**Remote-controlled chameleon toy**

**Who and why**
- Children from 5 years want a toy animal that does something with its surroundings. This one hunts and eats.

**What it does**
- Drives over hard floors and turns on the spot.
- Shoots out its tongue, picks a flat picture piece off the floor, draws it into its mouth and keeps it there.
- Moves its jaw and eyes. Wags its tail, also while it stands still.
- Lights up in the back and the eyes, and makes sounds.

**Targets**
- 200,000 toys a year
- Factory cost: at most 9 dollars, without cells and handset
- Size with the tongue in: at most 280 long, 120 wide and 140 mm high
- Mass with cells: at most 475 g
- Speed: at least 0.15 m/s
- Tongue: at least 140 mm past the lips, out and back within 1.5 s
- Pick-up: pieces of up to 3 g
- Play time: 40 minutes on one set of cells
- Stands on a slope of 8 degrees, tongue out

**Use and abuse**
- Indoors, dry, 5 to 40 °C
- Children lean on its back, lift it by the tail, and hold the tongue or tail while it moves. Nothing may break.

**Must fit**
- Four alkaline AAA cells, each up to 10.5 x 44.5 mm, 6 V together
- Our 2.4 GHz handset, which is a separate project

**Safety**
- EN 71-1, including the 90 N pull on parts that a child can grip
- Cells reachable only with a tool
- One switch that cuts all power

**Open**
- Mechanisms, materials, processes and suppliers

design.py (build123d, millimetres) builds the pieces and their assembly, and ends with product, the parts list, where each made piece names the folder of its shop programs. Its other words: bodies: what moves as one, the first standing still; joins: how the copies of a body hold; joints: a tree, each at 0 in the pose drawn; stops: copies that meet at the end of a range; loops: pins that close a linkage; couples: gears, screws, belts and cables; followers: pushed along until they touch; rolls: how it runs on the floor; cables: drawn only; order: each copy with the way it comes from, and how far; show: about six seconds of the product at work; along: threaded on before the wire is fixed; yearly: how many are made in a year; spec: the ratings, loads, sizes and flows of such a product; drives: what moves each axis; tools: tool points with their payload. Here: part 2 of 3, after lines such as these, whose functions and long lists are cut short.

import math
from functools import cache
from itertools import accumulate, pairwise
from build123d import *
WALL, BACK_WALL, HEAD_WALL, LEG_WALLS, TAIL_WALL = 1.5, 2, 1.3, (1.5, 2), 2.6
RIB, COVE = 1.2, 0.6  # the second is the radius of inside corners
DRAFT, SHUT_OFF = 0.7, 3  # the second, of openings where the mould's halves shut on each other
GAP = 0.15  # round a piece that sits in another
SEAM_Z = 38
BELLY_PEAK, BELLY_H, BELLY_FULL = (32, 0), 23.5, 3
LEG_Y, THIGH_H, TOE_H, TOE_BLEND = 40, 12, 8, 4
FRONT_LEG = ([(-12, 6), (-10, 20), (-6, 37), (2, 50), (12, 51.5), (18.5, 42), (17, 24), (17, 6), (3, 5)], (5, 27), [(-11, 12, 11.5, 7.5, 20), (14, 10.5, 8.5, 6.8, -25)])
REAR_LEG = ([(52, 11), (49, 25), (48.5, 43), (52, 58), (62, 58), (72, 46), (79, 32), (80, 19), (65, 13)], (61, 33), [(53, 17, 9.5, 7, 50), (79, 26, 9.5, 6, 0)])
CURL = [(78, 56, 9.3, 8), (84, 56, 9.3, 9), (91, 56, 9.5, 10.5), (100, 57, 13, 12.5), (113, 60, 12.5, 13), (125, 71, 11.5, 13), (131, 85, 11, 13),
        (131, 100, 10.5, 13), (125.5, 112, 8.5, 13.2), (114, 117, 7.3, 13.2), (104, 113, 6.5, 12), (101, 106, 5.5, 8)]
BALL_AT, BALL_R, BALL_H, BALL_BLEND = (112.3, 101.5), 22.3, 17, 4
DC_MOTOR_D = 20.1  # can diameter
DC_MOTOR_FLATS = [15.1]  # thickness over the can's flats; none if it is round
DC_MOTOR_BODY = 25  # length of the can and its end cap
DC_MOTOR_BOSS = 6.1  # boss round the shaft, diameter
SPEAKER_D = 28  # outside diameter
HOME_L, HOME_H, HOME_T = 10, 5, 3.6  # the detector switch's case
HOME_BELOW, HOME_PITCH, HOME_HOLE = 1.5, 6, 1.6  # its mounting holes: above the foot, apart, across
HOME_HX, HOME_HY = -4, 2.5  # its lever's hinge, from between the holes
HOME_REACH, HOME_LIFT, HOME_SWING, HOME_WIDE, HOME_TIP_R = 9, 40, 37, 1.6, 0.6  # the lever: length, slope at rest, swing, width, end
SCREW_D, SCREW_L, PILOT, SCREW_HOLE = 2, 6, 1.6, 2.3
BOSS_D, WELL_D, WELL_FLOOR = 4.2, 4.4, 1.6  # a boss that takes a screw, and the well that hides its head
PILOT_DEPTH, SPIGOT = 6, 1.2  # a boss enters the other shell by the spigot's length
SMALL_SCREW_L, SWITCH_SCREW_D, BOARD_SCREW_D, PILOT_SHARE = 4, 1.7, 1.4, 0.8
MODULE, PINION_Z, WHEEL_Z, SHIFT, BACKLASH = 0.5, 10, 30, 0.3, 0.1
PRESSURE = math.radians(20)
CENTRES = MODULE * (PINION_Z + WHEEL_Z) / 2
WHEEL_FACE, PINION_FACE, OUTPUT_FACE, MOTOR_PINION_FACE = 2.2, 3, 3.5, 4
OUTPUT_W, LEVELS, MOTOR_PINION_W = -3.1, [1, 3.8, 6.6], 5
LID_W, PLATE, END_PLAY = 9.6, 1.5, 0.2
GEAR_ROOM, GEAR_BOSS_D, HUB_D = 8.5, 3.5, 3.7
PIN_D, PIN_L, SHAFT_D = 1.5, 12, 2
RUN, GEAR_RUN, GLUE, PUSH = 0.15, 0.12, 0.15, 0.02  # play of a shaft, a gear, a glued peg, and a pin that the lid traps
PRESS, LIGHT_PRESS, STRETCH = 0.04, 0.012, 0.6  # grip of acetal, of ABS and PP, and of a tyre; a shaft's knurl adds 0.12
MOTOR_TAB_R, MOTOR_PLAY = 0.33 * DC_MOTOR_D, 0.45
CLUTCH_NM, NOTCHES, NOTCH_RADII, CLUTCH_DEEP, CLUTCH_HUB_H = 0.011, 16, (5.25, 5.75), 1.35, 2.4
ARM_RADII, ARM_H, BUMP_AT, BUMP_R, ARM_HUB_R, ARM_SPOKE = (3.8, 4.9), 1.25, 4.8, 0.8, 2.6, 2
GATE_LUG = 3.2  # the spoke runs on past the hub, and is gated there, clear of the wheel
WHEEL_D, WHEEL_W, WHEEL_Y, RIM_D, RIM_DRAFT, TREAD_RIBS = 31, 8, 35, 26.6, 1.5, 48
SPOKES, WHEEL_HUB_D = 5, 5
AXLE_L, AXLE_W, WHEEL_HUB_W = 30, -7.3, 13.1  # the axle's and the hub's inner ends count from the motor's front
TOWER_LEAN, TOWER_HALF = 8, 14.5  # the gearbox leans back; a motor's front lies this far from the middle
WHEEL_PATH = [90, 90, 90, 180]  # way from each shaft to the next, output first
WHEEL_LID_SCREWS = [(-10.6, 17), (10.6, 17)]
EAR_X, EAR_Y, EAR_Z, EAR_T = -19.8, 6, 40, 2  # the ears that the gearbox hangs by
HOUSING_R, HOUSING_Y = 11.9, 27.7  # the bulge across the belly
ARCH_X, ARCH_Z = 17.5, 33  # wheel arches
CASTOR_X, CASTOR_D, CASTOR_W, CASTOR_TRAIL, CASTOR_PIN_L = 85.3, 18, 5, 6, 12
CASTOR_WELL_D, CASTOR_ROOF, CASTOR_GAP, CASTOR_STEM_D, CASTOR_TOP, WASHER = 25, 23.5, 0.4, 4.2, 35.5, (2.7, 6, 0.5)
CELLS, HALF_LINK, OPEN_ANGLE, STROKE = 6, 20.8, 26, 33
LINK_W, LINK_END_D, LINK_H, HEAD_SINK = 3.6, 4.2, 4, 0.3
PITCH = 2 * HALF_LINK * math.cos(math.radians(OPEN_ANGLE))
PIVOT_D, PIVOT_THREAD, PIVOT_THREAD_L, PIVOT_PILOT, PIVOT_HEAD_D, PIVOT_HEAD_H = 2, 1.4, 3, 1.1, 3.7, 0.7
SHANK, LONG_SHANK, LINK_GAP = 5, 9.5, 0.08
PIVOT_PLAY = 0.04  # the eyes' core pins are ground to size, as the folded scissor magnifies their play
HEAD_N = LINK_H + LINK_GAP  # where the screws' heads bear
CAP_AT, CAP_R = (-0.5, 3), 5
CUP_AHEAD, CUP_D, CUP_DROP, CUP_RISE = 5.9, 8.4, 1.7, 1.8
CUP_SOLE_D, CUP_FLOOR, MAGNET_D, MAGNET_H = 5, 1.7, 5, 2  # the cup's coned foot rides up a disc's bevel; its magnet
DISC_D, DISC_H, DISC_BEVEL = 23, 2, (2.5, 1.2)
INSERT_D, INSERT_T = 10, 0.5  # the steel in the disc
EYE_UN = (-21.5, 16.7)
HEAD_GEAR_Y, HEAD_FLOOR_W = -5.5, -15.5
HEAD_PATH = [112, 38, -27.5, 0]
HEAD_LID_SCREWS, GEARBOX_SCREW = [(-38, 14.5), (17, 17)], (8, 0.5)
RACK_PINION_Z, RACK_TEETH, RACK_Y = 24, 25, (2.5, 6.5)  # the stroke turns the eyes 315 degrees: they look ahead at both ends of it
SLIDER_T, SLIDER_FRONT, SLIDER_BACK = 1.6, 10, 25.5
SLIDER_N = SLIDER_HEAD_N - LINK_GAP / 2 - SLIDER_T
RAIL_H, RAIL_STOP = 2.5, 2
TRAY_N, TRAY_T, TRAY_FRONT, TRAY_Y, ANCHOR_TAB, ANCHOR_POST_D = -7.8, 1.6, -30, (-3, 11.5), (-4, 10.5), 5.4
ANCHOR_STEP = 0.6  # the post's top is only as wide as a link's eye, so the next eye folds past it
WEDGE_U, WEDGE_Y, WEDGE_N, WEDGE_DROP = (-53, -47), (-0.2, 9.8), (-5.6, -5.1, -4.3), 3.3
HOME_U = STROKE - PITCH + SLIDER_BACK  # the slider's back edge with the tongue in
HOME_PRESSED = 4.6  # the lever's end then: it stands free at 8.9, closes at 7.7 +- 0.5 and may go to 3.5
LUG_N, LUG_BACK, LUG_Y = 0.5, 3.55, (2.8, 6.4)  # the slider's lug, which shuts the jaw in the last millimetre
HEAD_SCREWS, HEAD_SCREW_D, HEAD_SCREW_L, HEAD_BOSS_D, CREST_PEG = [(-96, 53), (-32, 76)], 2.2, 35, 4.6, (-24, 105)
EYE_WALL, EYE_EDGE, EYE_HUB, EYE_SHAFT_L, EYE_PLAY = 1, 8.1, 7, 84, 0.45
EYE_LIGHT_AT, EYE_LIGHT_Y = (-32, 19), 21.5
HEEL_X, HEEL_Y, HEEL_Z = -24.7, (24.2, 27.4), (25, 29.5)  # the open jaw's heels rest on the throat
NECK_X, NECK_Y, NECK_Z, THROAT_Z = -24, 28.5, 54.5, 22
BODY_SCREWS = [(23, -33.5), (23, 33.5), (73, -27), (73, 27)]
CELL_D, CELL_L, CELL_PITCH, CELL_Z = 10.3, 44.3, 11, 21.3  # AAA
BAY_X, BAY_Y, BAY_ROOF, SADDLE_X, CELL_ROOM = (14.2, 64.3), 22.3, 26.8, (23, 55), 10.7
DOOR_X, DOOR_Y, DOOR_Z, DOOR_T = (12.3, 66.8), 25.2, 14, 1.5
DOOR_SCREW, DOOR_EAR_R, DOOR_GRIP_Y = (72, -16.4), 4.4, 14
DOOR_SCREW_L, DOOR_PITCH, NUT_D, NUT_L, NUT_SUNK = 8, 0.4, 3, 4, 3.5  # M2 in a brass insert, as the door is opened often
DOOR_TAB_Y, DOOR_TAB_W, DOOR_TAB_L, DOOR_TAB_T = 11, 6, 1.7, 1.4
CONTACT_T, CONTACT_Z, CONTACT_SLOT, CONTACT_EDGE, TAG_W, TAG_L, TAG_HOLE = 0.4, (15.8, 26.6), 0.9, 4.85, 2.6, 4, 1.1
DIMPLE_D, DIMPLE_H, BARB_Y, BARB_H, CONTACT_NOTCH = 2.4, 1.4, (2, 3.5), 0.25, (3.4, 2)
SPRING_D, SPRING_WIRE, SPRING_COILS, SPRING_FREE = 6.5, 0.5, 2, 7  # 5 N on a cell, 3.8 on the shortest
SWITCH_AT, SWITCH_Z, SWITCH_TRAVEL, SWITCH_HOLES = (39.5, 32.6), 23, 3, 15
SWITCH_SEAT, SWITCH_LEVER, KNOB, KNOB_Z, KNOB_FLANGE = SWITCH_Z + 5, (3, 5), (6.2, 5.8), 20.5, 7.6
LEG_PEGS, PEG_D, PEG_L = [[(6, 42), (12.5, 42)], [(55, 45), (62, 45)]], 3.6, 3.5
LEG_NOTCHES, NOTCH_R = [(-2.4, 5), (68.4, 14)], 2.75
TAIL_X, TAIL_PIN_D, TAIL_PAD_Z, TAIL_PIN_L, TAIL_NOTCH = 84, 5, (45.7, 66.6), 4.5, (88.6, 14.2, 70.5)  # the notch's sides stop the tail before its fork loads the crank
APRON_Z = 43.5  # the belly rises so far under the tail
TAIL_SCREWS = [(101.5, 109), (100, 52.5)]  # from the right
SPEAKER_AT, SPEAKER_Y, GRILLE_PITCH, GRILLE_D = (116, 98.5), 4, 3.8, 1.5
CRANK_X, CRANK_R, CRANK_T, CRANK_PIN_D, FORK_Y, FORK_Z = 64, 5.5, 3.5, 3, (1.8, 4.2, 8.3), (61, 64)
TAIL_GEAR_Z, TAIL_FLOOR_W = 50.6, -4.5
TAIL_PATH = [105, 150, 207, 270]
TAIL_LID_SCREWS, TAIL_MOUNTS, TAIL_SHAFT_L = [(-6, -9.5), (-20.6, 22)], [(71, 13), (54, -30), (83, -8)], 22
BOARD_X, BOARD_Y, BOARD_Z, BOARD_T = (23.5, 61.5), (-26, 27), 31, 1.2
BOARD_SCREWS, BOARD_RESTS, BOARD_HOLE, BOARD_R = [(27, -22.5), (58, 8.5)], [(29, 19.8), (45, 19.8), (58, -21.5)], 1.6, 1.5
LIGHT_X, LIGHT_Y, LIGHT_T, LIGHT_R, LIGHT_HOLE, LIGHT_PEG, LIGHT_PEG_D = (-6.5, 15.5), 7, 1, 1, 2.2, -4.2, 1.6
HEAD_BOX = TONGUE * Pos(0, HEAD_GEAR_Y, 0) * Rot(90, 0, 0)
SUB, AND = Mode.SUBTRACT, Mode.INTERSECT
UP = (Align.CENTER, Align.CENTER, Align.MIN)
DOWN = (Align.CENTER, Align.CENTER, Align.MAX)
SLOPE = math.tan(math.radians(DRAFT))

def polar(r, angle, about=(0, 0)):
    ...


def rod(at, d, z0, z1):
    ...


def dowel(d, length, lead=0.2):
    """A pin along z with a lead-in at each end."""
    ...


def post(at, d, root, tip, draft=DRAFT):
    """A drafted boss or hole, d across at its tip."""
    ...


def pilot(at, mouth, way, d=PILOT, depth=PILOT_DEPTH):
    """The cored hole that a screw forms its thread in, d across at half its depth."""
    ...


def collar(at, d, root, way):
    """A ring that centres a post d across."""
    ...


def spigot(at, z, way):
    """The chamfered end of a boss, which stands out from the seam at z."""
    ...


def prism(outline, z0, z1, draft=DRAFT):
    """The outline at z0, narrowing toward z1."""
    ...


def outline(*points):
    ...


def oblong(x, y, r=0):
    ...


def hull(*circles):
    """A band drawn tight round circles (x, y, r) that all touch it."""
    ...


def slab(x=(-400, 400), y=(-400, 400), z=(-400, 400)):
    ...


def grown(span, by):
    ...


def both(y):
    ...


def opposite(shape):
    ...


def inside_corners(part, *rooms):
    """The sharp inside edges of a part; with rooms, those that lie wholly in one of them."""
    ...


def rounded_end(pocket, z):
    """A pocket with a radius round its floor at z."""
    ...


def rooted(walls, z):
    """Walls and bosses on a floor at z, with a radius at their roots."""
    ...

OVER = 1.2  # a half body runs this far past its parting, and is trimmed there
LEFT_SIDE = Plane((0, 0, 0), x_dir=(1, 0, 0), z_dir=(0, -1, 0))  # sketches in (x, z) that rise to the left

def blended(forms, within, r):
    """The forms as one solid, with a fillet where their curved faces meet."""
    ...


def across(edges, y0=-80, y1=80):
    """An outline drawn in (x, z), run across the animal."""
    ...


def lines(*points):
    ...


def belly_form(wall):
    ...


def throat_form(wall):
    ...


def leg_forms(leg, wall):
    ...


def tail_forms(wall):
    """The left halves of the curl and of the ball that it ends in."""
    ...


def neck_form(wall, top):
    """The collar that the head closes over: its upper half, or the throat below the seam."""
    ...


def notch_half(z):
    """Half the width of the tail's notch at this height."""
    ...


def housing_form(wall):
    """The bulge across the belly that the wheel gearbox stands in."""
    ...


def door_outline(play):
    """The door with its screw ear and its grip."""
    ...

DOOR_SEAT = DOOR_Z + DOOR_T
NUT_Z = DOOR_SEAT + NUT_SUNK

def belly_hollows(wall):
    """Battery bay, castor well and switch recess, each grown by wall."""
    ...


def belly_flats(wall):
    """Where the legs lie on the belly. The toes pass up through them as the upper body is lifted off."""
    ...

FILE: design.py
def belly_room(wall):
    with BuildPart() as room:
        add([belly_form(wall), neck_form(wall, False), throat_form(wall), housing_form(wall)])
        add([*belly_flats(wall), *belly_hollows(wall)], mode=SUB)
    return room.part


def wheel_arches():
    arch = across(hull((8 - ARCH_X, ARCH_Z - 8, 8), (ARCH_X - 8, ARCH_Z - 8, 8), (7 - ARCH_X, 0, 8), (ARCH_X - 7, 0, 8)).edges(), -60, 0)
    arch &= prism(oblong(both(40), (-80, 0.2 - HOUSING_Y)), 0, SEAM_Z, SHUT_OFF)
    return [arch, opposite(arch)]


def axle_notch():
    """The way down for the axles, as the gearbox goes in along its lean."""
    return across(hull((0, WHEEL_D / 2, 2.7), (2.1, 45, 6.4)).edges(), -HOUSING_Y - 2, HOUSING_Y + 2)


def throat_opening():
    """All that lies ahead of the throat's upper edge, which leans back from the jaw's heels to the collar."""
    foot = (HEEL_X, HEEL_Z[1])
    return across(lines(foot, (NECK_X, SEAM_Z), (NECK_X, 100), (-100, 100), (-100, HEEL_Z[1]), foot))


def belly_wells(wider=0):
    return [post(at, WELL_D + wider, 10, SEAM_Z - SPIGOT - WELL_FLOOR + wider / 2) for at in BODY_SCREWS]


def door_tab_notches():
    return [slab((DOOR_X[0] - GAP, BAY_X[0] + 1), grown((y, y), DOOR_TAB_W / 2 + 2 * GAP), (DOOR_Z - 1, DOOR_SEAT + 2.3)) for y in both(DOOR_TAB_Y)]


def door_tab_pockets():
    return [slab((DOOR_X[0] - 2.6, DOOR_X[0] - GAP), grown((y, y), DOOR_TAB_W / 2 + 2 * GAP), (DOOR_SEAT, 40)) for y in both(DOOR_TAB_Y)]


def nail_scoop():
    """Lets a fingernail under the door's grip."""
    return prism(hull(*((DOOR_X[1] + x, DOOR_GRIP_Y, 3.3) for x in (6, 9.5))), DOOR_Z - 1, DOOR_SEAT + 1.2)


def contact_holders(end, ys):
    """T-ribs on the bay's front (0) or back (1) wall, which the contacts slide in behind. They stand 0.5 proud of a dimple, so a reversed cell makes no contact."""
    x, way = BAY_X[end], 1 - 2 * end
    stems = [slab((x - way, x + way * (CONTACT_SLOT + 0.5)), grown((y, y), 0.5), (CONTACT_Z[0], BAY_ROOF + 1)) for y in ys]
    heads = [prism(oblong(sorted((x + way * (CONTACT_SLOT - 0.05), x + way * (CONTACT_T + DIMPLE_H + 0.5))), grown((y, y), 2)), BAY_ROOF + 1, CONTACT_Z[0], 0.5) for y in ys]
    return [*stems, *heads]


CELL_YS = [CELL_PITCH * (k - 1.5) for k in range(4)]
EARS = [(EAR_X, y) for y in both(EAR_Y)]
SWITCH_SCREWS = [(SWITCH_AT[0] + x, SWITCH_AT[1]) for x in both(SWITCH_HOLES / 2)]
TAIL_LID_Z = TAIL_GEAR_Z - LID_W - PLATE


def saddle(x):
    """A rib across the bay's roof with a bed for each cell."""
    beds = [Solid.make_cylinder(CELL_ROOM / 2, 4, Plane((x - 2, y, CELL_Z), z_dir=(1, 0, 0))) for y in CELL_YS]
    return prism(oblong(grown((x, x), 0.8), both(BAY_Y + 0.8)), BAY_ROOF + 1, CELL_Z + 2.6) - beds


def apron():
    """The belly's wall, carried on up into the notch under the tail."""
    def rising(wall, taper):
        foot = (belly_form(wall) & slab(z=(0, SEAM_Z))).faces().sort_by(Axis.Z)[-1].outer_wire()
        return Solid.make_loft([foot, Pos(0, 0, APRON_Z - SEAM_Z) * scale(foot, taper, about=(*BELLY_PEAK, SEAM_Z), mode=Mode.PRIVATE).wire()], ruled=True)
    return (rising(0, 0.995) - rising(WALL, 1.002)) & prism(oblong((TAIL_NOTCH[0], 120), both(notch_half(SEAM_Z - 1) - 2 * GAP)), SEAM_Z - 1, APRON_Z + 1, SHUT_OFF)


def make_belly():
    inner_posts = [*((at, EAR_Z) for at in EARS), *((at, TAIL_LID_Z) for at in TAIL_MOUNTS), *((at, BOARD_Z) for at in BOARD_SCREWS)]
    with BuildPart() as room:
        add(belly_room(WALL))
        add([post(at, WELL_D + 2 * RIB, 10, SEAM_Z + 2) for at in BODY_SCREWS], mode=SUB)
        add([*(post(at, BOSS_D, 10, top) for at, top in inner_posts), post(DOOR_SCREW, 2 * NUT_D, 10, NUT_Z + NUT_L + 2.5)], mode=SUB)
        add([*(post(at, 3.6, SWITCH_Z, SWITCH_SEAT) for at in SWITCH_SCREWS), *(post(at, 2.4, BAY_ROOF, BOARD_Z) for at in BOARD_RESTS)], mode=SUB)
        add(post((CASTOR_X, 0), CASTOR_STEM_D + 3.2, CASTOR_ROOF, CASTOR_TOP), mode=SUB)
    with BuildPart() as belly:
        add([belly_form(0), neck_form(0, False) & slab(x=(HEEL_X, 0)), housing_form(0)])
        add(slab(x=(-100, HEEL_X)), mode=SUB)
        add(throat_form(0))
        add(prism(Face(door_outline(0).outer_wire().offset_2d(2)), DOOR_Z + 6.5, DOOR_Z, 2))  # a flat land round the door
        add([slab(z=(SEAM_Z, 100)), throat_opening()], mode=SUB)
        fillet(inside_corners(belly.part, slab((HEEL_X - 1, 0), both(24), (0, 25))), COVE)  # round the throat
        add(room.part, mode=SUB)
        bay = slab(grown(BAY_X, 2), both(BAY_Y + 3), (DOOR_SEAT + 0.5, BOARD_Z))
        ends = [slab((-HOUSING_R - 2, HOUSING_R), grown((y, y), 0.4)) for y in both(HOUSING_Y - WALL)]
        feet = [rod((CASTOR_X, 0), CASTOR_WELL_D + 4, DOOR_SEAT + 2, BAY_ROOF), *(rod(at, 8, 10, BAY_ROOF) for at in [*BODY_SCREWS, *EARS, *TAIL_MOUNTS, DOOR_SCREW])]
        for corners in ([bay], ends, feet):  # the bay's foot, the bulge's ends, and the roots of the castor well and the posts
            fillet(inside_corners(belly.part, *corners), COVE)
        add([apron(), *(post(at, BOSS_D, SEAM_Z - 1, top) for at, top in inner_posts if top > SEAM_Z)])
        add(belly_flats(0), mode=SUB)
        add([*belly_hollows(0), *wheel_arches(), *belly_wells()], mode=SUB)
        add([prism(door_outline(GAP), DOOR_Z - 1, DOOR_SEAT, 0), *door_tab_notches(), *door_tab_pockets(), nail_scoop()], mode=SUB)
        add(axle_notch(), mode=SUB)
        add([*contact_holders(0, [-2 * CELL_PITCH, 0, 2 * CELL_PITCH]), *contact_holders(1, [k * CELL_PITCH for k in (-2, -1, 1, 2)])])
        add([saddle(x) for x in SADDLE_X])
        add([prism(oblong((BAY_X[1] - 1.05 - WALL, BAY_X[1] - 1.05), grown((y, y), 3.5)), BAY_ROOF + 1, BOARD_Z + 2.5) for y in CELL_YS[::3]])  # shields between the tags and the board
        add([slab((BAY_X[1] - 1, BAY_X[1]), grown((y, y), 1.8), (BAY_ROOF - 1, BAY_ROOF + 3)) for y in (CELL_YS[0], CELL_YS[3])], mode=SUB)  # for the solder tags
        add(Pos(*SWITCH_AT) * slab(both((KNOB[0] + SWITCH_TRAVEL) / 2 + 0.3), both(KNOB[1] / 2 + 0.2), (SWITCH_Z - 1, SWITCH_Z + 3)), mode=SUB)
        add([hole for at in BODY_SCREWS for hole in (rod(at, SCREW_HOLE, 30, 50), rod(at, BOSS_D + GAP, SEAM_Z - SPIGOT, 50))], mode=SUB)
        add([pilot(at, top, -1) for at, top in inner_posts if top > SEAM_Z], mode=SUB)
        add([pilot(at, BOARD_Z, -1, PILOT_SHARE * BOARD_SCREW_D, 3.3) for at in BOARD_SCREWS], mode=SUB)
        add([rod(DOOR_SCREW, NUT_D, DOOR_SEAT, NUT_Z + NUT_L + 1), post(DOOR_SCREW, NUT_D + 0.4, DOOR_SEAT - 1, NUT_Z)], mode=SUB)
        add(post((CASTOR_X, 0), CASTOR_STEM_D + 0.15, 20, CASTOR_TOP + 0.5), mode=SUB)
        add([pilot(at, SWITCH_SEAT, -1, PILOT_SHARE * SWITCH_SCREW_D, SMALL_SCREW_L) for at in SWITCH_SCREWS], mode=SUB)
    return belly.part


def make_battery_door():
    with BuildPart() as door:
        extrude(door_outline(0), DOOR_T, dir=(0, 0, 1))
        for y in both(DOOR_TAB_Y):  # tabs that hook over the bay's front edge
            wide, top = grown((y, y), DOOR_TAB_W / 2), DOOR_T + DOOR_TAB_T
            add([slab((DOOR_X[0], BAY_X[0] - 0.1), wide, (1, top)), slab((DOOR_X[0] - DOOR_TAB_L, DOOR_X[0] + 1), wide, (DOOR_T + RUN, top))])
        with Locations((DOOR_X[1] + 2.4, DOOR_GRIP_Y, 0)):
            with GridLocations(1.6, 0, 3, 1):
                Box(0.9, 10, 0.6, align=DOWN)  # ribs of the grip
        add([slab(grown((x, x), RIB / 2), both(BAY_Y - 1), (1, CELL_Z - CELL_ROOM / 2 - DOOR_Z)) for x in SADDLE_X])  # ribs under the cells
        add(rod(DOOR_SCREW, SCREW_D, -1, 3), mode=SUB)
    return door.part


FLANGE_Z = SWITCH_Z + WALL + GAP


def make_switch_slider():
    """The ribbed knob on the switch's lever. Its flange, which lies on z = 0, is caught between the belly and the switch."""
    plan, low, top = oblong(both(KNOB[0] / 2), both(KNOB[1] / 2)), KNOB_Z - FLANGE_Z, SWITCH_SEAT - FLANGE_Z - GAP
    with BuildPart() as cap:
        Box(KNOB_FLANGE, KNOB_FLANGE, RIB, align=UP)
        add([prism(plan, 0, low), prism(plan, 0, top)])
        with Locations((0, 0, low)):
            with GridLocations(1.6, 0, 4, 1):
                Box(0.9, KNOB[1] - 0.4, 0.5, align=DOWN)
        add(prism(oblong(*[both((SWITCH_LEVER[0] + 2 * GAP) / 2)] * 2), top, top - SWITCH_LEVER[1]), mode=SUB)
    return cap.part


def leg_notch(at):
    """The groove in a sole."""
    return LEFT_SIDE * prism(hull((at[0], at[1] + 0.3, NOTCH_R), (at[0], at[1] - 9, NOTCH_R)), LEG_Y - 1, LEG_Y + 6, SHUT_OFF)


def leg_shell(k):
    """A left leg: 0 in front, 1 behind."""
    leg = (FRONT_LEG, REAR_LEG)[k]
    with BuildPart() as room:
        add(leg_forms(leg, LEG_WALLS[k]))
        add([LEFT_SIDE * post(at, PEG_D + 0.5, 60, LEG_Y - 3) for at in LEG_PEGS[k]], mode=SUB)
    with BuildPart() as shell:
        add(blended(leg_forms(leg, 0), slab(y=(-100, 1 - LEG_Y)), TOE_BLEND))
        add(slab(y=(-100, -LEG_Y)), mode=AND)
        add(room.part, mode=SUB)
        add([LEFT_SIDE * Pos(*at, LEG_Y - PEG_L) * dowel(PEG_D, PEG_L + 1, 0.4) for at in LEG_PEGS[k]])
        add([leg_notch(LEG_NOTCHES[k]), *(LEFT_SIDE * post(at, 1.1, LEG_Y - PEG_L, LEG_Y + PEG_L) for at in LEG_PEGS[k])], mode=SUB)
    return shell.part


def make_front_leg_left():
    return leg_shell(0)


def make_rear_leg_left():
    return leg_shell(1)


def make_front_leg_right():
    with BuildPart() as leg:
        add(opposite(leg_shell(0)))
    return leg.part


def make_rear_leg_right():
    with BuildPart() as leg:
        add(opposite(leg_shell(1)))
    return leg.part


# ---------------------------------------------------------------- tail

TAIL_FRONT = CURL[0][0] + 0.5
GRILLE = [(SPEAKER_AT[0] + GRILLE_PITCH * i, SPEAKER_AT[1] + GRILLE_PITCH * j) for i in range(-2, 3) for j in range(-2, 3) if abs(i) + abs(j) <= 2]


def tail_wells(wider=0):
    return [LEFT_SIDE * post(at, WELL_D + wider, 30, SPIGOT + WELL_FLOOR - wider / 2) for at in TAIL_SCREWS]


def prong():
    """One side of the fork. It widens toward the tail's flank, as the crank can't give way at its dead centres."""
    (slot, narrow, wide), tip = FORK_Y, CRANK_X - CRANK_R - 2
    plan = outline((tip, -slot), (tip, -narrow), (TAIL_FRONT, -wide), (TAIL_X, -wide), (TAIL_X, -slot))
    return prism(plan, 0, 100, 0) & LEFT_SIDE * prism(oblong((tip - 1, TAIL_X - 0.1), (FORK_Z[0] + 0.1, FORK_Z[1])), slot - 1, wide + 1)


def tail_shell(screwed):
    """A half of the tail, built on the left, with half of each pivot pin and one prong of the fork that the crank runs in."""
    left = slab(x=(TAIL_FRONT, 200), y=(-100, 0))
    with BuildPart() as room:
        add(tail_forms(TAIL_WALL))
        posts = [post(at, WELL_D + 2 * RIB if screwed else BOSS_D, 30, -3) for at in TAIL_SCREWS]
        if not screwed:  # the speaker's seat
            posts.append(post(SPEAKER_AT, SPEAKER_D + 0.6, 30, SPEAKER_Y, 2) - post(SPEAKER_AT, SPEAKER_D - 4.5, 0, 30, 2))
        add([LEFT_SIDE * p for p in posts], mode=SUB)
        add(slab((TAIL_FRONT - 2, TAIL_FRONT + 2.4), z=(FORK_Z[0], 70)), mode=SUB)
    with BuildPart() as pivot:
        add(Pos(TAIL_X, 0, TAIL_PAD_Z[0] - TAIL_PIN_L) * dowel(TAIL_PIN_D, TAIL_PAD_Z[1] - TAIL_PAD_Z[0] + 2 * TAIL_PIN_L, 0.5))
        add(rod((TAIL_X, 0), TAIL_PIN_D + 2.4, *TAIL_PAD_Z))
    with BuildPart() as half:
        add([blended(tail_forms(0), slab(y=(-100, OVER / 2)), BALL_BLEND), pivot.part])
        add(left, mode=AND)
        add(prong())
        add(room.part, mode=SUB)
        if screwed:
            add(tail_wells(), mode=SUB)
            add([LEFT_SIDE * hole for at in TAIL_SCREWS for hole in (rod(at, SCREW_HOLE, -1, 4), rod(at, BOSS_D + GAP, -1, SPIGOT))], mode=SUB)
        else:
            add([LEFT_SIDE * spigot(at, 0, -1) for at in TAIL_SCREWS])
            add([LEFT_SIDE * pilot(at, -SPIGOT, 1) for at in TAIL_SCREWS], mode=SUB)
            add([LEFT_SIDE * rod(at, GRILLE_D, SPEAKER_Y, 30) for at in GRILLE], mode=SUB)
    return half.part


def make_tail_left():
    return tail_shell(False)


def make_tail_right():
    with BuildPart() as half:
        add(opposite(tail_shell(True)))
    return half.part


# ---------------------------------------------------------------- gears and gearboxes

def teeth(count, shift):
    """An involute outline with a tooth on +x."""
    pitch = MODULE * count / 2
    base, root, tip = pitch * math.cos(PRESSURE), pitch - MODULE * (1.25 - shift), pitch + MODULE * (1 + shift)
    involute = lambda a: math.tan(a) - a
    thick = MODULE * (math.pi / 2 + 2 * shift * math.tan(PRESSURE)) - BACKLASH / 2
    half = lambda r: math.degrees(thick / (2 * pitch) + involute(PRESSURE) - involute(math.acos(min(base / r, 1))))
    start, step, edges = max(base, root), 360 / count, []
    radii = [start, start + 0.4 * (tip - start), tip]
    for k in range(count):
        rise, fall = ([polar(r, k * step + side * half(r)) for r in radii] for side in (-1, 1))
        feet = [polar(root, k * step - half(root)), polar(root, k * step + half(root)), polar(root, (k + 1) * step - half(root))]
        edges += [Edge.make_three_point_arc(*rise), *lines(rise[2], fall[2]), Edge.make_three_point_arc(*fall[::-1]), *lines(feet[1], feet[2])]
        if root < base:
            edges += [*lines(feet[0], rise[0]), *lines(fall[0], feet[1])]
    return Face(Wire(edges))


def bore(d, z0, z1):
    """A hole with a lead-in at z0."""
    way = math.copysign(1, z1 - z0)
    return [rod((0, 0), d, z0, z1), Solid.make_cone(d / 2 + 0.25, d / 2 - 0.05, 0.3, Plane((0, 0, z0), z_dir=(0, 0, way)))]


def make_motor_pinion():
    with BuildPart() as pinion:
        extrude(teeth(PINION_Z, SHIFT), MOTOR_PINION_FACE, dir=(0, 0, 1))
        add(bore(SHAFT_D - PRESS, 0, MOTOR_PINION_FACE), mode=SUB)
    return pinion.part


def make_compound_gear():
    with BuildPart() as gear:
        extrude(teeth(WHEEL_Z, -SHIFT), WHEEL_FACE, dir=(0, 0, 1))
        extrude(teeth(PINION_Z, SHIFT), PINION_FACE, dir=(0, 0, -1))
        add(bore(PIN_D + GEAR_RUN, -PINION_FACE, WHEEL_FACE), mode=SUB)
    return gear.part


BUMP_ANGLE = 180 * 9 / NOTCHES  # nine notches lie between the two bumps


def make_clutch_pinion():
    """Its two arms face each other, so that it slips at the same torque both ways."""
    bumps = [polar(BUMP_AT, angle) for angle in both(BUMP_ANGLE)]
    with BuildPart() as pinion:
        with BuildSketch():
            Circle(ARM_RADII[1])
            Circle(ARM_RADII[0], mode=SUB)
            add(outline((0, 0), polar(20, BUMP_ANGLE + 4), (-20, 0), polar(20, -BUMP_ANGLE - 4)), mode=SUB)
            Circle(ARM_HUB_R)
            add(oblong((-GATE_LUG, sum(ARM_RADII) / 2), both(ARM_SPOKE / 2)))
            with Locations(bumps):
                Circle(BUMP_R)
        extrude(amount=ARM_H)
        extrude(teeth(PINION_Z, SHIFT), PINION_FACE, dir=(0, 0, -1))
        add(bore(PIN_D + GEAR_RUN, -PINION_FACE, ARM_H), mode=SUB)
    return pinion.part


def make_clutch_wheel():
    notches = outline(*(polar(NOTCH_RADII[1 - k % 2], BUMP_ANGLE + 180 * k / NOTCHES) for k in range(2 * NOTCHES)))
    with BuildPart() as wheel:
        extrude(teeth(WHEEL_Z, -SHIFT), WHEEL_FACE, dir=(0, 0, 1))
        extrude(notches, CLUTCH_DEEP, dir=(0, 0, 1), mode=SUB)
        add(post((0, 0), GEAR_BOSS_D, WHEEL_FACE, WHEEL_FACE + CLUTCH_HUB_H))
        add(bore(PIN_D + GEAR_RUN, CLUTCH_DEEP, WHEEL_FACE + CLUTCH_HUB_H), mode=SUB)
    return wheel.part


def make_output_gear():
    """Its long hub grips the shaft and bears on the lid."""
    length = LID_W - END_PLAY - OUTPUT_W
    with BuildPart() as gear:
        extrude(teeth(WHEEL_Z, -SHIFT), OUTPUT_FACE, dir=(0, 0, 1))
        add(post((0, 0), HUB_D, OUTPUT_FACE, length))
        add(bore(SHAFT_D - PRESS, 0, length), mode=SUB)
    return gear.part

RACK_PINION_W = HEAD_GEAR_Y - RACK_Y[1]


def make_rack_pinion():
    """On the eye shaft, with its hub against the output gear."""
    face, length = RACK_Y[1] - RACK_Y[0], OUTPUT_W - RACK_PINION_W
    with BuildPart() as pinion:
        extrude(teeth(RACK_PINION_Z, 0), face, dir=(0, 0, 1))
        add(post((0, 0), GEAR_BOSS_D + 1, face, length))
        add(bore(SHAFT_D - PRESS, length, 0), mode=SUB)
    return pinion.part


def shafts(path, start=(0, 0)):
    """Where the output, the three pins and the motor stand."""
    return list(accumulate(path, lambda at, angle: polar(CENTRES, angle, at), initial=start))


def motor_outline(at, facing, grow):
    """The can of a size 130 motor, with a flat toward facing."""
    r, flat = DC_MOTOR_D / 2 + grow, DC_MOTOR_FLATS[0] / 2 + grow
    y = math.sqrt(r * r - flat * flat)
    ends = [Edge.make_three_point_arc((s * flat, s * y), (0, s * r), (-s * flat, s * y)) for s in both(1)]
    return Pos(*at) * Rot(0, 0, facing) * Face(Wire([*ends, *lines((flat, -y), (flat, y)), *lines((-flat, y), (-flat, -y))]))


def motor_pocket(at, facing, floor):
    """From the lid down to floor, with its corners rounded."""
    plan = motor_outline(at, facing, MOTOR_PLAY)
    return rounded_end(prism(plan.fillet_2d(2.5 * COVE, plan.vertices()), LID_W, floor, 0.55), floor)


def gear_outline(path, start, grow):
    centres = shafts(path, start)[:4]
    return hull(*((*c, GEAR_ROOM + grow) for c in (centres if len(set(path[:3])) > 1 else centres[::3])))


def case_walls(path, start, floor, screws, motors):
    """The outside of a gear case, from under its floor up to the lid."""
    flare = SLOPE * (LID_W - floor)
    outlines = [gear_outline(path, start, RIB + flare), *(motor_outline(at, path[3], MOTOR_PLAY + RIB + flare) for at in motors)]
    return [*(prism(o, floor, LID_W) for o in outlines), *(post(at, BOSS_D, floor, LID_W) for at in screws)]


def gear_room(path, start, floor, motors, output_w=OUTPUT_W):
    """The room in a case. motors: where each stands, and how high its pocket's wall rises."""
    centres, tops = shafts(path, start), [output_w, *(w - PINION_FACE for w in LEVELS)]
    webs = [prism(hull((*a, 0.75), (*b, 0.75)), floor - 1, top - 0.6) for (a, b), top in zip(pairwise(centres), (output_w, OUTPUT_W))]  # they brace the loaded bosses
    bosses = [post(at, GEAR_BOSS_D + (0.4 if k == 0 else 0), floor - 1, top - END_PLAY) for k, (at, top) in enumerate(zip(centres, tops))]
    with BuildPart() as room:
        add(rounded_end(prism(gear_outline(path, start, 0), LID_W, floor), floor))
        for at, top in motors:
            add(rooted([prism(motor_outline(at, path[3], MOTOR_PLAY + RIB), floor - 1, top)], floor), mode=SUB)
        add([motor_pocket(at, path[3], top) for at, top in motors])
        add(rooted([*webs, *bosses], floor) if floor < OUTPUT_W - 2 else [*webs, *bosses], mode=SUB)  # a shallow case's are mere pads
    return room.part


PIN_W = [-5.1, *[LID_W + 0.5 - PIN_L] * 2]  # where each pin stands in the case
GEAR_TOPS = [w + WHEEL_FACE + hub for w, hub in zip(LEVELS, (0, CLUTCH_HUB_H, 0))]


def case_holes(path, start, screws, shaft_to):
    """Seats of the pins, the output's bearing, the screws' pilots, and the motor's pocket with a window for its terminals."""
    output, *pins, motor = shafts(path, start)
    turned = Pos(*motor) * Rot(0, 0, path[3])
    pocket = motor_pocket(motor, path[3], -DC_MOTOR_BODY) - turned * slab((DC_MOTOR_FLATS[0] / 2 + 0.03, 10), both(0.45), (-30, -1))  # a rib takes the teeth's push
    window = turned * slab(both(DC_MOTOR_BOSS / 2 + 0.1), both(MOTOR_TAB_R + 1), (-DC_MOTOR_BODY - RIB - 0.2, 1 - DC_MOTOR_BODY))
    return [pocket, window, rod(output, SHAFT_D + RUN, shaft_to, OUTPUT_W), *(post(at, PIN_D + PUSH, LEVELS[-1], w, 0.55) for at, w in zip(pins, PIN_W)),
            *(pilot(at, LID_W, -1) for at in screws)]


def motor_cup(path, start, floor, wall=RIB):
    """The outside of the motor's pocket, where it stands out under the floor."""
    return prism(motor_outline(shafts(path, start)[4], path[3], MOTOR_PLAY + wall), floor, -DC_MOTOR_BODY - wall)


def gear_lid(path, start, plates, screws):
    """A flat lid with a boss for each pin, and two fingers that hold the motor down."""
    output, *pins, motor = shafts(path, start)
    with BuildPart() as lid:
        add([prism(p, LID_W + PLATE, LID_W) for p in plates])
        add([rod(at, BOSS_D + 0.4, LID_W, LID_W + PLATE) for at in screws])
        add([post(at, GEAR_BOSS_D, LID_W + 0.5, w + END_PLAY) for at, w in zip(pins, GEAR_TOPS)])
        add([post(polar(6.5, path[3] + turn, motor), 2.4, LID_W + 0.5, 0) for turn in both(65)])
        add(rod(output, 5, LID_W + 0.5, LID_W + PLATE + 1.4))
        add([rod(at, PIN_D + GEAR_RUN, 0, w + PIN_L + GAP) for at, w in zip(pins, PIN_W)], mode=SUB)
        add([rod(output, SHAFT_D + RUN, 0, 20), *(rod(at, SCREW_HOLE, 0, 20) for at in screws)], mode=SUB)
    return lid.part


WHEEL_MOTORS = [(x, 3 * CENTRES) for x in both(CENTRES)]
WHEEL_SIDES = [Pos(0, 0, TOWER_HALF), Rot(0, 180, 0) * Pos(0, 0, TOWER_HALF)]  # the left and the right train in the case
FAR_CUP = DC_MOTOR_BODY + RIB - 2 * TOWER_HALF  # the other side's motor ends here


def make_wheel_gear_case():
    """Both wheel trains, back to back on one web, with the motors side by side at the top."""
    with BuildPart() as half:
        add(case_walls(WHEEL_PATH, (0, 0), -TOWER_HALF, WHEEL_LID_SCREWS, WHEEL_MOTORS))
        fillet(inside_corners(half.part), COVE)
        add(gear_room(WHEEL_PATH, (0, 0), PLATE / 2 - TOWER_HALF, list(zip(WHEEL_MOTORS, (0, FAR_CUP)))), mode=SUB)
        add(prism(oblong((CENTRES - 0.6, CENTRES + 3.4), (38, 45)), LID_W, FAR_CUP + 1), mode=SUB)  # way out for the leads
    low = EAR_Z - WHEEL_D / 2
    with BuildPart() as ear:
        add(prism(oblong((EAR_X - 3, -14.6), (low - 0.07, low + EAR_T + 0.07)), 0, EAR_Y + 3))
        add(slab(grown((EAR_X, EAR_X), SCREW_HOLE / 2), z=(EAR_Y - SCREW_HOLE / 2, 20)), mode=SUB)
        mirror(about=Plane.XY)
    with BuildPart() as case:
        add([side * half.part for side in WHEEL_SIDES])
        add(Rot(0, 0, TOWER_LEAN) * ear.part)
        fillet(inside_corners(case.part, slab(x=(EAR_X, EAR_X + 1), z=both(EAR_Y + 4))), COVE)  # the ears' root
        add([side * hole for side in WHEEL_SIDES for hole in case_holes(WHEEL_PATH, (0, 0), WHEEL_LID_SCREWS, AXLE_W - 0.5)], mode=SUB)
    return case.part


def make_wheel_gear_lid():
    """Its rib keeps the leads of the other side's motor out of the gears."""
    plates = [gear_outline(WHEEL_PATH, (0, 0), RIB), *(motor_outline(at, 0, MOTOR_PLAY + RIB) for at in WHEEL_MOTORS)]
    with BuildPart() as lid:
        add(gear_lid(WHEEL_PATH, (0, 0), plates, WHEEL_LID_SCREWS))
        add(prism(oblong((GEAR_ROOM - 0.3, GEAR_ROOM + 0.9), grown((3 * CENTRES, 3 * CENTRES), DC_MOTOR_D / 2 - 0.1)), LID_W + 0.5, 0))
    return lid.part


def in_head_box(at):
    """(u, n) of a place given as (x, z)."""
    return tuple((HEAD_BOX.inverse() * Pos(at[0], 0, at[1])).position)[:2]


SLEEVES = [in_head_box(at) for at in HEAD_SCREWS]
RACK_LINE = EYE_UN[1] - MODULE * RACK_PINION_Z / 2
RAIL_N = SLIDER_N - RIB
HOME_AT = (HOME_U + HOME_PRESSED, SLIDER_N + 0.6 + HOME_HX + HOME_REACH)  # its lever's end lies behind the rack
HOME_W = HEAD_GEAR_Y - sum(RACK_Y) / 2 - HOME_T / 2
HOME_PEGS = [(HOME_AT[0], HOME_AT[1] + n) for n in both(HOME_PITCH / 2)]
EYE_LIGHT_PEG = (EYE_LIGHT_AT[0], EYE_LIGHT_AT[1] + LIGHT_PEG)


def head_plates():
    """The outlines that the floor and the lid share. A foot reaches down behind the scissor to the anchor."""
    back, seat = HOME_AT[0], HEAD_BOSS_D / 2 + RIB + 0.2
    foot, heel, (sole, instep) = ANCHOR_TAB[0] - 2, ANCHOR_TAB[1] + 2.8, grown((TRAY_N, TRAY_N + TRAY_T), 1.7)
    return [hull((*SLEEVES[0], seat), (-48, RAIL_N + 1.5, 2), (back, RAIL_N + 1.5, 2), (back, HOME_PEGS[1][1] + 0.5, 2), (*SLEEVES[1], seat), (-28, 31.5, 5)),
            outline((foot, sole), (heel, sole), (heel, SLIDER_N), (3.2, SLIDER_N), (3.2, instep), (foot, instep)),
            (gear_outline(HEAD_PATH, EYE_UN, RIB + 0.45) & oblong((-60, 30), (12, 60))).face(), motor_outline(shafts(HEAD_PATH, EYE_UN)[4], HEAD_PATH[3], MOTOR_PLAY + RIB + 0.45)]


def rails(root, tip):
    """The groove that one edge of the slider runs in, shut at both ends. The tongue's weight keeps it on the lower rail."""
    travel, top = (-PITCH - SLIDER_FRONT, HOME_U), SLIDER_N + SLIDER_T + GAP
    with BuildPart() as groove:
        add(prism(oblong(grown(travel, RAIL_STOP), (RAIL_N, top + RIB)), root, tip))
        add(slab(travel, (SLIDER_N - PUSH, top)), mode=SUB)
    return groove.part


def anchor_slot():
    """The tongue's weight lifts the anchor's tab against its top."""
    return slab(grown(ANCHOR_TAB, RUN / 2), (TRAY_N - RUN / 2, TRAY_N + TRAY_T + PUSH))


def light_posts(root, way):
    """Posts for an eye's light board; way: 1 on the lid, -1 on the case."""
    tip = way * EYE_LIGHT_Y + HEAD_GEAR_Y
    return [post(EYE_LIGHT_AT, BOSS_D, root, tip) - pilot(EYE_LIGHT_AT, tip, -way, depth=PILOT_DEPTH - 0.3), post(EYE_LIGHT_PEG, 2.6, root, tip),
            rod(EYE_LIGHT_PEG, LIGHT_PEG_D, tip - way, tip + way * (LIGHT_T + 0.3))]


def make_tongue_gear_case():
    under_floor = HEAD_FLOOR_W - PLATE
    motor = shafts(HEAD_PATH, EYE_UN)[4]
    walls, under_walls = case_walls(HEAD_PATH, EYE_UN, under_floor, HEAD_LID_SCREWS, [motor]), prism(head_plates()[0], under_floor, HEAD_FLOOR_W + 1)
    with BuildPart() as case:
        add(walls)
        fillet(inside_corners(case.part), COVE)
        add([rooted([wall], HEAD_FLOOR_W) & under_walls for wall in walls[:2]])
        add(prism(oblong((-60, 30), (-20, RACK_LINE + MODULE + 0.7)), LID_W + 1, under_floor - 1), mode=SUB)  # the rack passes here
        add([*(prism(p, under_floor, HEAD_FLOOR_W) for p in head_plates()), *(rod(at, WELL_D + 4 * RIB + 0.2, under_floor, HEAD_FLOOR_W) for at in SLEEVES)])
        add([*(post(at, HEAD_BOSS_D, under_floor, LID_W) for at in SLEEVES), motor_cup(HEAD_PATH, EYE_UN, under_floor)])
        add(gear_room(HEAD_PATH, EYE_UN, HEAD_FLOOR_W, [(motor, 0)], RACK_PINION_W), mode=SUB)
        add([rails(under_floor + 1, HEAD_FLOOR_W + RAIL_H), *light_posts(under_floor + 1, -1), *(collar(at, WELL_D + 2 * RIB, under_floor, -1) for at in SLEEVES)])
        add([peg for at in HOME_PEGS for peg in (post(at, 3, under_floor + 1, HOME_W), Pos(*at, HOME_W - 1) * dowel(HOME_HOLE - 0.1, HOME_T))])
        on_floor, rail = grown((HEAD_FLOOR_W, HEAD_FLOOR_W), 0.1), SLIDER_N + SLIDER_T + GAP + RIB
        feet = [*(rod(at, 7, *on_floor) for at in [*SLEEVES, *HEAD_LID_SCREWS]), slab(y=grown((rail, rail), 0.2), z=on_floor)]
        fillet(inside_corners(case.part, *feet), COVE)  # roots of the posts and the upper rail
        add([*case_holes(HEAD_PATH, EYE_UN, HEAD_LID_SCREWS, -30), *(post(at, SCREW_HOLE + 0.1, under_floor, LID_W) for at in SLEEVES), anchor_slot()], mode=SUB)
        add(rod(GEARBOX_SCREW, WELL_D + 0.4, under_floor, HEAD_FLOOR_W), mode=SUB)  # the driver's way to the screw in the lid
    return case.part


def make_tongue_gear_lid():
    """Its inner collars centre it on the case's sleeves, and its outer ones on the head's posts."""
    with BuildPart() as lid:
        add(gear_lid(HEAD_PATH, EYE_UN, head_plates(), HEAD_LID_SCREWS))
        add([rails(LID_W + 1, LID_W - RAIL_H), *light_posts(LID_W + 0.3, 1)])
        add([collar(at, HEAD_BOSS_D, *face) for at in SLEEVES for face in ((LID_W, -1), (LID_W + PLATE, 1))])
        add(post(HOME_PEGS[1], 3, LID_W + 1, HOME_W + HOME_T))  # keeps the home switch on its pegs
        add([*(rod(at, SCREW_HOLE + 0.2, 0, 20) for at in SLEEVES), rod(GEARBOX_SCREW, SCREW_HOLE, 0, 20), anchor_slot()], mode=SUB)
    return lid.part


def make_tail_gear_case():
    under_floor = TAIL_FLOOR_W - PLATE
    motor = shafts(TAIL_PATH)[4]
    with BuildPart() as case:
        add(case_walls(TAIL_PATH, (0, 0), under_floor, TAIL_LID_SCREWS, [motor]))
        fillet(inside_corners(case.part), COVE)
        add([motor_cup(TAIL_PATH, (0, 0), under_floor), rod((0, 0), 5, under_floor - 0.3, under_floor + 1)])
        add(gear_room(TAIL_PATH, (0, 0), TAIL_FLOOR_W, [(motor, 0)]), mode=SUB)
        add(case_holes(TAIL_PATH, (0, 0), TAIL_LID_SCREWS, -30), mode=SUB)
    return case.part


def make_tail_gear_lid():
    """Lies under the tail's gearbox, is screwed to the belly, and carries the tail's lower bearing."""
    pivot, mounts, pins = (TAIL_X - CRANK_X, 0), [(x - CRANK_X, -y) for x, y in TAIL_MOUNTS], shafts(TAIL_PATH)
    plates = [gear_outline(TAIL_PATH, (0, 0), RIB + 0.1), motor_outline(pins[4], TAIL_PATH[3], MOTOR_PLAY + RIB), hull((0, 0, 9), (*mounts[0], 3.5), (*pivot, 4.6), (*mounts[2], 3.5)),
              hull((*pins[2], 7), (*mounts[1], 3.5))]
    with BuildPart() as lid:
        add(gear_lid(TAIL_PATH, (0, 0), plates, TAIL_LID_SCREWS))
        add(post(pivot, TAIL_PIN_D + 3, LID_W + 1, TAIL_GEAR_Z - TAIL_PAD_Z[0]))
        add([post(pivot, TAIL_PIN_D + 0.2, 0, LID_W + PLATE), *(rod(at, SCREW_HOLE, 0, 20) for at in mounts)], mode=SUB)
    return lid.part


CRANK_Z = FORK_Z[0] - 0.3 - CRANK_T


def make_tail_crank():
    with BuildPart() as crank:
        extrude(hull((0, 0, 3.2), (CRANK_R, 0, 2.2)), CRANK_T, dir=(0, 0, 1), taper=1)
        add(Pos(CRANK_R, 0, 1) * dowel(CRANK_PIN_D, FORK_Z[1] - CRANK_Z - 0.5, 0.3))
        add(bore(SHAFT_D - PRESS, 0, CRANK_T), mode=SUB)
    return crank.part


# Each shaft is knurled where a hub is pressed on: from and to along it
EYE_GEAR_SEAT = EYE_SHAFT_L / 2 - HEAD_GEAR_Y + OUTPUT_W
AXLE_KNURLS = [(OUTPUT_W - AXLE_W + 1, OUTPUT_W - AXLE_W + 9), (AXLE_L - 8, AXLE_L - 1)]
EYE_KNURLS = [(1, 8), (EYE_GEAR_SEAT - 8, EYE_GEAR_SEAT + 9), (EYE_SHAFT_L - 8, EYE_SHAFT_L - 1)]
TAIL_KNURLS = [(4, 12), (TAIL_SHAFT_L - CRANK_T + 0.4, TAIL_SHAFT_L - 0.4)]
CASTOR_KNURLS = [(CASTOR_PIN_L - 2.9, CASTOR_PIN_L - 0.4)]


def make_axle():
    return dowel(SHAFT_D, AXLE_L)


def make_eye_shaft():
    return dowel(SHAFT_D, EYE_SHAFT_L)


def make_tail_shaft():
    return dowel(SHAFT_D, TAIL_SHAFT_L)


def make_castor_pin():
    return dowel(SHAFT_D, CASTOR_PIN_L)


# ---------------------------------------------------------------- tongue

LINK_TOP = LINK_H + HEAD_SINK
CUP_AT = polar(CUP_AHEAD, 180 + OPEN_ANGLE)  # straight ahead of the last pivot


def head_seat(x):
    return rod((x, 0), LINK_END_D + 0.6, LINK_H, LINK_TOP)


def eyelet(x):
    """The screws' shoulders turn in the upper links."""
    return [rod((x, 0), PIVOT_D + PIVOT_PLAY, 0, LINK_H), head_seat(x)]


def socket(x, top=LINK_H, floor=LINK_H + HEAD_N - SHANK, bottom=0):
    """They seat on a socket's floor in the lower links, and their threads bite under it."""
    return [rod((x, 0), PIVOT_D + PUSH, floor, top), rod((x, 0), PIVOT_PILOT, bottom, top)]


def link_bar(stations, holes, high=LINK_H):
    """A link along x, with an eye at each station."""
    with BuildPart() as link:
        with BuildSketch():
            with Locations(((stations[0] + stations[-1]) / 2, 0)):
                Rectangle(stations[-1] - stations[0], LINK_W)
        extrude(amount=high, taper=DRAFT)
        add([post((x, 0), LINK_END_D - 0.1, 0, LINK_H) for x in stations])
        add([cut for x, hole in zip(stations, holes) for cut in hole(x)], mode=SUB)
    return link.part


def make_upper_link():
    return link_bar((-HALF_LINK, 0, HALF_LINK), [eyelet] * 3, LINK_TOP)


def make_lower_link():
    return link_bar((-HALF_LINK, 0, HALF_LINK), [socket] * 3)


def make_upper_root_link():
    return link_bar((-HALF_LINK, 0), [eyelet] * 2, LINK_TOP)


def make_lower_root_link():
    return link_bar((-HALF_LINK, 0), [socket, eyelet])


def make_upper_tip_link():
    """Its broad end is stepped, and covers the magnet's cup."""
    stations, cup = (0, HALF_LINK), polar(CUP_AHEAD, 180 - OPEN_ANGLE)
    with BuildPart() as link:
        add([prism(oblong(stations, both(LINK_W / 2)), LINK_TOP, 0), *(post((x, 0), LINK_END_D - 0.1, LINK_TOP, 0) for x in stations)])
        add([prism(hull((*CAP_AT, CAP_R), end), LINK_TOP, CUP_RISE + 0.2, 0) for end in ((*cup, CUP_D / 2), (7.5, 0.2, 1.3))])
        add([cut for x in stations for cut in eyelet(x)], mode=SUB)
    return link.part


def make_lower_tip_link():
    """Its cup holds the magnet over a thin floor. The cup's rim is cut back where the upper link folds against it."""
    folded = 2 * math.degrees(math.acos((PITCH - STROKE) / (2 * HALF_LINK))) - 180
    with BuildPart() as link:
        add(link_bar((0, HALF_LINK), [socket] * 2))
        add([post(CUP_AT, CUP_D - 0.15, 0, LINK_H + CUP_RISE), Solid.make_cone(CUP_SOLE_D / 2, CUP_D / 2, CUP_DROP, Plane((*CUP_AT, -CUP_DROP)))])
        add([Rot(0, 0, folded) * slab(y=(-LINK_END_D / 2 - 0.3, 20), z=(LINK_H, 10)), post(CUP_AT, MAGNET_D + GLUE / 2, 10, CUP_FLOOR - CUP_DROP, 1), *socket(0)], mode=SUB)
    return link.part


SLIDER_SIDES = (HEAD_GEAR_Y - LID_W + GAP, HEAD_GEAR_Y - HEAD_FLOOR_W - GAP)


def make_slider():
    """About the pivot that it carries, on the tongue's plane. A gap of its rack lies under the eye shaft, and the rack's tail works the home switch."""
    step, flank = math.pi * MODULE, math.tan(PRESSURE)
    first = EYE_UN[0] + PITCH - step * (RACK_TEETH - 2.5)
    root, tip, half = RACK_LINE - 1.25 * MODULE, RACK_LINE + MODULE, step / 4 - BACKLASH / 4
    gaps = [(first + k * step + side * (half + flank * (RACK_LINE - n)), n) for k in range(RACK_TEETH) for side, n in ((-1, root), (-1, tip), (1, tip), (1, root))]
    front = first - step / 2
    rack = across(lines((front, SLIDER_N), (front, root), *gaps, (SLIDER_BACK, root), (SLIDER_BACK, SLIDER_N), (front, SLIDER_N)), *RACK_Y)
    with BuildPart() as slider:
        add([slab((-SLIDER_FRONT, SLIDER_BACK), SLIDER_SIDES, (SLIDER_N, SLIDER_N + SLIDER_T)), rack])
        add(post((0, 0), LINK_END_D, SLIDER_N + 0.5, HEAD_N - LINK_GAP / 4))
        add(prism(oblong((SLIDER_BACK - LUG_BACK - 2.2, SLIDER_BACK - LUG_BACK + 0.1), LUG_Y), SLIDER_N + 0.5, LUG_N))
        add(rod((0, 0), PIVOT_D + PIVOT_PLAY, 0, 20), mode=SUB)
    return slider.part


def make_tongue_anchor():
    """Holds the tongue's fixed pivot. As the tongue comes home, the magnet runs between its ramps and the disc under them, and drops into the jaw."""
    (y0, y1), (nose, heel), (under_nose, over_nose, top) = SLIDER_SIDES, WEDGE_U, WEDGE_N
    low, back = -LINK_H - CUP_DROP - WEDGE_DROP, ANCHOR_TAB[0] - 3
    seat, floor = -LINK_H - LINK_GAP / 2, HEAD_N - LONG_SHANK
    wedge = [(nose + 3, top), (nose, over_nose), (nose, under_nose), (heel, low), (back, low), (back + 0.2, top)]
    with BuildPart() as anchor:
        with BuildSketch(Plane.XY.offset(TRAY_N)):
            add([oblong((heel + 1, back + 0.5), TRAY_Y, 0.5), oblong((back - 2, ANCHOR_TAB[1] + 1.5), (y0, y1), 1), oblong(ANCHOR_TAB, (y0 - PLATE - GAP, y1 + PLATE + GAP))])
            add(oblong((heel, TRAY_FRONT), WEDGE_Y), mode=SUB)
        extrude(amount=TRAY_T)
        add([post((0, 0), d, TRAY_N + 0.5, end) for d, end in ((ANCHOR_POST_D, seat - ANCHOR_STEP), (LINK_END_D, seat))])
        add(rod((0, 0), BOSS_D, floor - PIVOT_THREAD_L - 1.6, TRAY_N + 0.5))
        add([across(lines(*wedge, wedge[0])) & prism(oblong(both(60), grown((y, y), 0.7)), top, -20) for y in WEDGE_Y])
        add(socket(0, seat, floor, floor - PIVOT_THREAD_L - 0.6), mode=SUB)
    return anchor.part


def make_disc():
    with BuildPart() as disc:
        with BuildSketch(Plane.XZ) as half:
            Polygon((0, 0), (0, -DISC_H), (DISC_D / 2, -DISC_H), (DISC_D / 2, -DISC_BEVEL[1]), (DISC_D / 2 - DISC_BEVEL[0], 0), align=None)
            fillet(half.vertices().group_by(Axis.X)[1], 3)
        revolve(axis=Axis.Z)
        add(rod((0, 0), INSERT_D + GLUE, -DISC_H, -1), mode=SUB)
    return disc.part


def make_disc_insert():
    with BuildPart() as insert:
        Cylinder(INSERT_D / 2, INSERT_T, align=UP)
    return insert.part


# ---------------------------------------------------------------- wheels

def make_wheel():
    """z is out along the axle, from the tyre's inner side."""
    inner = WHEEL_HUB_W + TOWER_HALF - WHEEL_Y + WHEEL_W / 2
    with BuildPart() as wheel:
        add([post((0, 0), RIM_D, 0, WHEEL_W, RIM_DRAFT), post((0, 0), RIM_D + 2.4, -1, 0, RIM_DRAFT)])
        add(post((0, 0), RIM_D - 3, WHEEL_W, 1, RIM_DRAFT), mode=SUB)
        add([post((0, 0), WHEEL_HUB_D, 0, WHEEL_W - 0.3), post((0, 0), WHEEL_HUB_D, 0, inner)])
        with PolarLocations(0, SPOKES):
            add(prism(oblong((2, RIM_D / 2 - 0.8), both(0.75)), 0.5, WHEEL_W - 1))
        fillet(inside_corners(wheel.part, slab(z=(0.5, WHEEL_W)), rod((0, 0), 2 * WHEEL_HUB_D, inner, 0)), COVE)  # all but the tyre's seat
        add(bore(SHAFT_D - LIGHT_PRESS, inner, inner + AXLE_W + AXLE_L - WHEEL_HUB_W + 0.2), mode=SUB)
    return wheel.part


def make_tyre():
    with BuildPart() as tyre:
        Cylinder(WHEEL_D / 2, WHEEL_W, align=UP)
        chamfer(tyre.edges().filter_by(GeomType.CIRCLE), 0.7)
        with PolarLocations(WHEEL_D / 2, TREAD_RIBS, 180 / TREAD_RIBS):
            Box(1, 0.8, WHEEL_W, align=UP, mode=SUB)
        add(post((0, 0), RIM_D - STRETCH, 0, WHEEL_W, RIM_DRAFT), mode=SUB)
    return tyre.part


CASTOR_FORK = CASTOR_W / 2 + 0.3


def castor_pin_hole():
    return LEFT_SIDE * rod((CASTOR_TRAIL, CASTOR_D / 2), SHAFT_D - LIGHT_PRESS, -20, 20)


def make_castor_holder():
    """About its swivel, over the floor."""
    plate = CASTOR_ROOF - CASTOR_GAP - 2
    with BuildPart() as holder:
        add([rod((0, 0), CASTOR_WELL_D - 3, plate, CASTOR_ROOF - CASTOR_GAP), rod((0, 0), CASTOR_STEM_D + 1.3, plate, CASTOR_ROOF), post((0, 0), CASTOR_STEM_D - 0.1, CASTOR_ROOF, CASTOR_TOP + END_PLAY)])
        for side in both(1):
            cheek = across(hull((2, plate, 7), (CASTOR_TRAIL, CASTOR_D / 2, 2.7)).edges())
            add(cheek & prism(oblong(both(10), sorted((side * (CASTOR_FORK - 0.12), side * (CASTOR_PIN_L / 2 + 0.1)))), plate + 0.5, 0))
        add([castor_pin_hole(), pilot((0, 0), CASTOR_TOP + END_PLAY, -1, depth=PILOT_DEPTH + 0.5)], mode=SUB)
    return holder.part


def make_castor_wheel():
    with BuildPart() as wheel:
        Cylinder(CASTOR_D / 2, CASTOR_W)
        fillet(wheel.edges().filter_by(GeomType.CIRCLE), 2)
        for side in both(1):
            add(rod((0, 0), CASTOR_D - 6, side * 1, side * 3) - rod((0, 0), 5, -3, 3), mode=SUB)
        Cylinder((SHAFT_D + RUN) / 2, CASTOR_W, mode=SUB)
    return wheel.part


# ---------------------------------------------------------------- contacts and boards

CONTACT_H = CONTACT_Z[1] - CONTACT_Z[0]
DIMPLE_Y, TAG_EYE = CELL_Z - CONTACT_Z[0], CONTACT_H + TAG_L - TAG_W / 2
SPRING_L = BAY_X[1] - BAY_X[0] - CELL_L - 2 * CONTACT_T - DIMPLE_H


def barbed_edge(x, way):
    """A contact's side, from the door upward. Its barb bites the rib that it slides behind."""
    return [(x, 0), (x, BARB_Y[0]), (x + way * BARB_H, BARB_Y[0]), (x, BARB_Y[1]), (x, CONTACT_H)]


def dimple(x, z):
    return Solid.make_cone(DIMPLE_D / 2 + DIMPLE_H, DIMPLE_D / 2, DIMPLE_H, Plane((x, DIMPLE_Y, z)))


def contact(xs, tag):
    """Plated strip: y runs up the bay's wall from the door. A dimple at each of xs meets a cell's plus, or centres the spring for its minus."""
    with BuildPart() as strip:
        with BuildSketch():
            add(outline(*barbed_edge(xs[-1] + CONTACT_EDGE, 1), *barbed_edge(xs[0] - CONTACT_EDGE, -1)[::-1]))
            if tag:
                add(oblong(both(TAG_W / 2), (CONTACT_H, CONTACT_H + TAG_L)))
                with Locations((0, TAG_EYE)):
                    Circle(TAG_HOLE / 2, mode=SUB)
            else:  # room for the door's tab
                add(oblong(both(CONTACT_NOTCH[0]), both(CONTACT_NOTCH[1])), mode=SUB)
        extrude(amount=CONTACT_T)
        add([dimple(x, CONTACT_T) for x in xs])
        add([dimple(x, 0) for x in xs], mode=SUB)
    return strip.part


def make_cell_spring():
    with BuildPart() as spring:
        Cylinder(SPRING_D / 2, SPRING_L, align=UP)
        Cylinder(SPRING_D / 2 - SPRING_WIRE, SPRING_L, align=UP, mode=SUB)
    return spring.part


def make_bridge_contact():
    return contact(both(CELL_PITCH / 2), False)


def make_end_contact():
    return contact([0], True)


def make_main_board():
    with BuildPart() as board:
        extrude(oblong(BOARD_X, BOARD_Y, BOARD_R), BOARD_T, dir=(0, 0, 1))
        add([rod(at, BOARD_HOLE, 0, BOARD_T) for at in BOARD_SCREWS], mode=SUB)
    return board.part


def make_light_board():
    with BuildPart() as board:
        extrude(oblong(LIGHT_X, both(LIGHT_Y), LIGHT_R), LIGHT_T, dir=(0, 0, 1))
        add([rod((0, 0), LIGHT_HOLE, 0, LIGHT_T), rod((LIGHT_PEG, 0), LIGHT_PEG_D + 0.1, 0, LIGHT_T)], mode=SUB)
    return board.part


# ---------------------------------------------------------------- bought parts

def cross_recess(d, top):
    return [slab(both(a * d), both(b * d), (top - 0.3 * d, top + 1)) for a, b in ((0.5, 0.11), (0.11, 0.5))]


def tapping_screw(d, length):
    high = 0.83 * d
    with BuildPart() as screw:
        with BuildSketch(Plane.XZ):
            Polygon((0, -length), (0.1 * d, -length), (d / 2, 0.8 * d - length), (d / 2, 0), (0.95 * d, 0), (0.95 * d, 0.58 * high), (0.65 * d, high), (0, high), align=None)
        revolve(axis=Axis.Z)
        add(cross_recess(d, high), mode=SUB)
    return screw.part
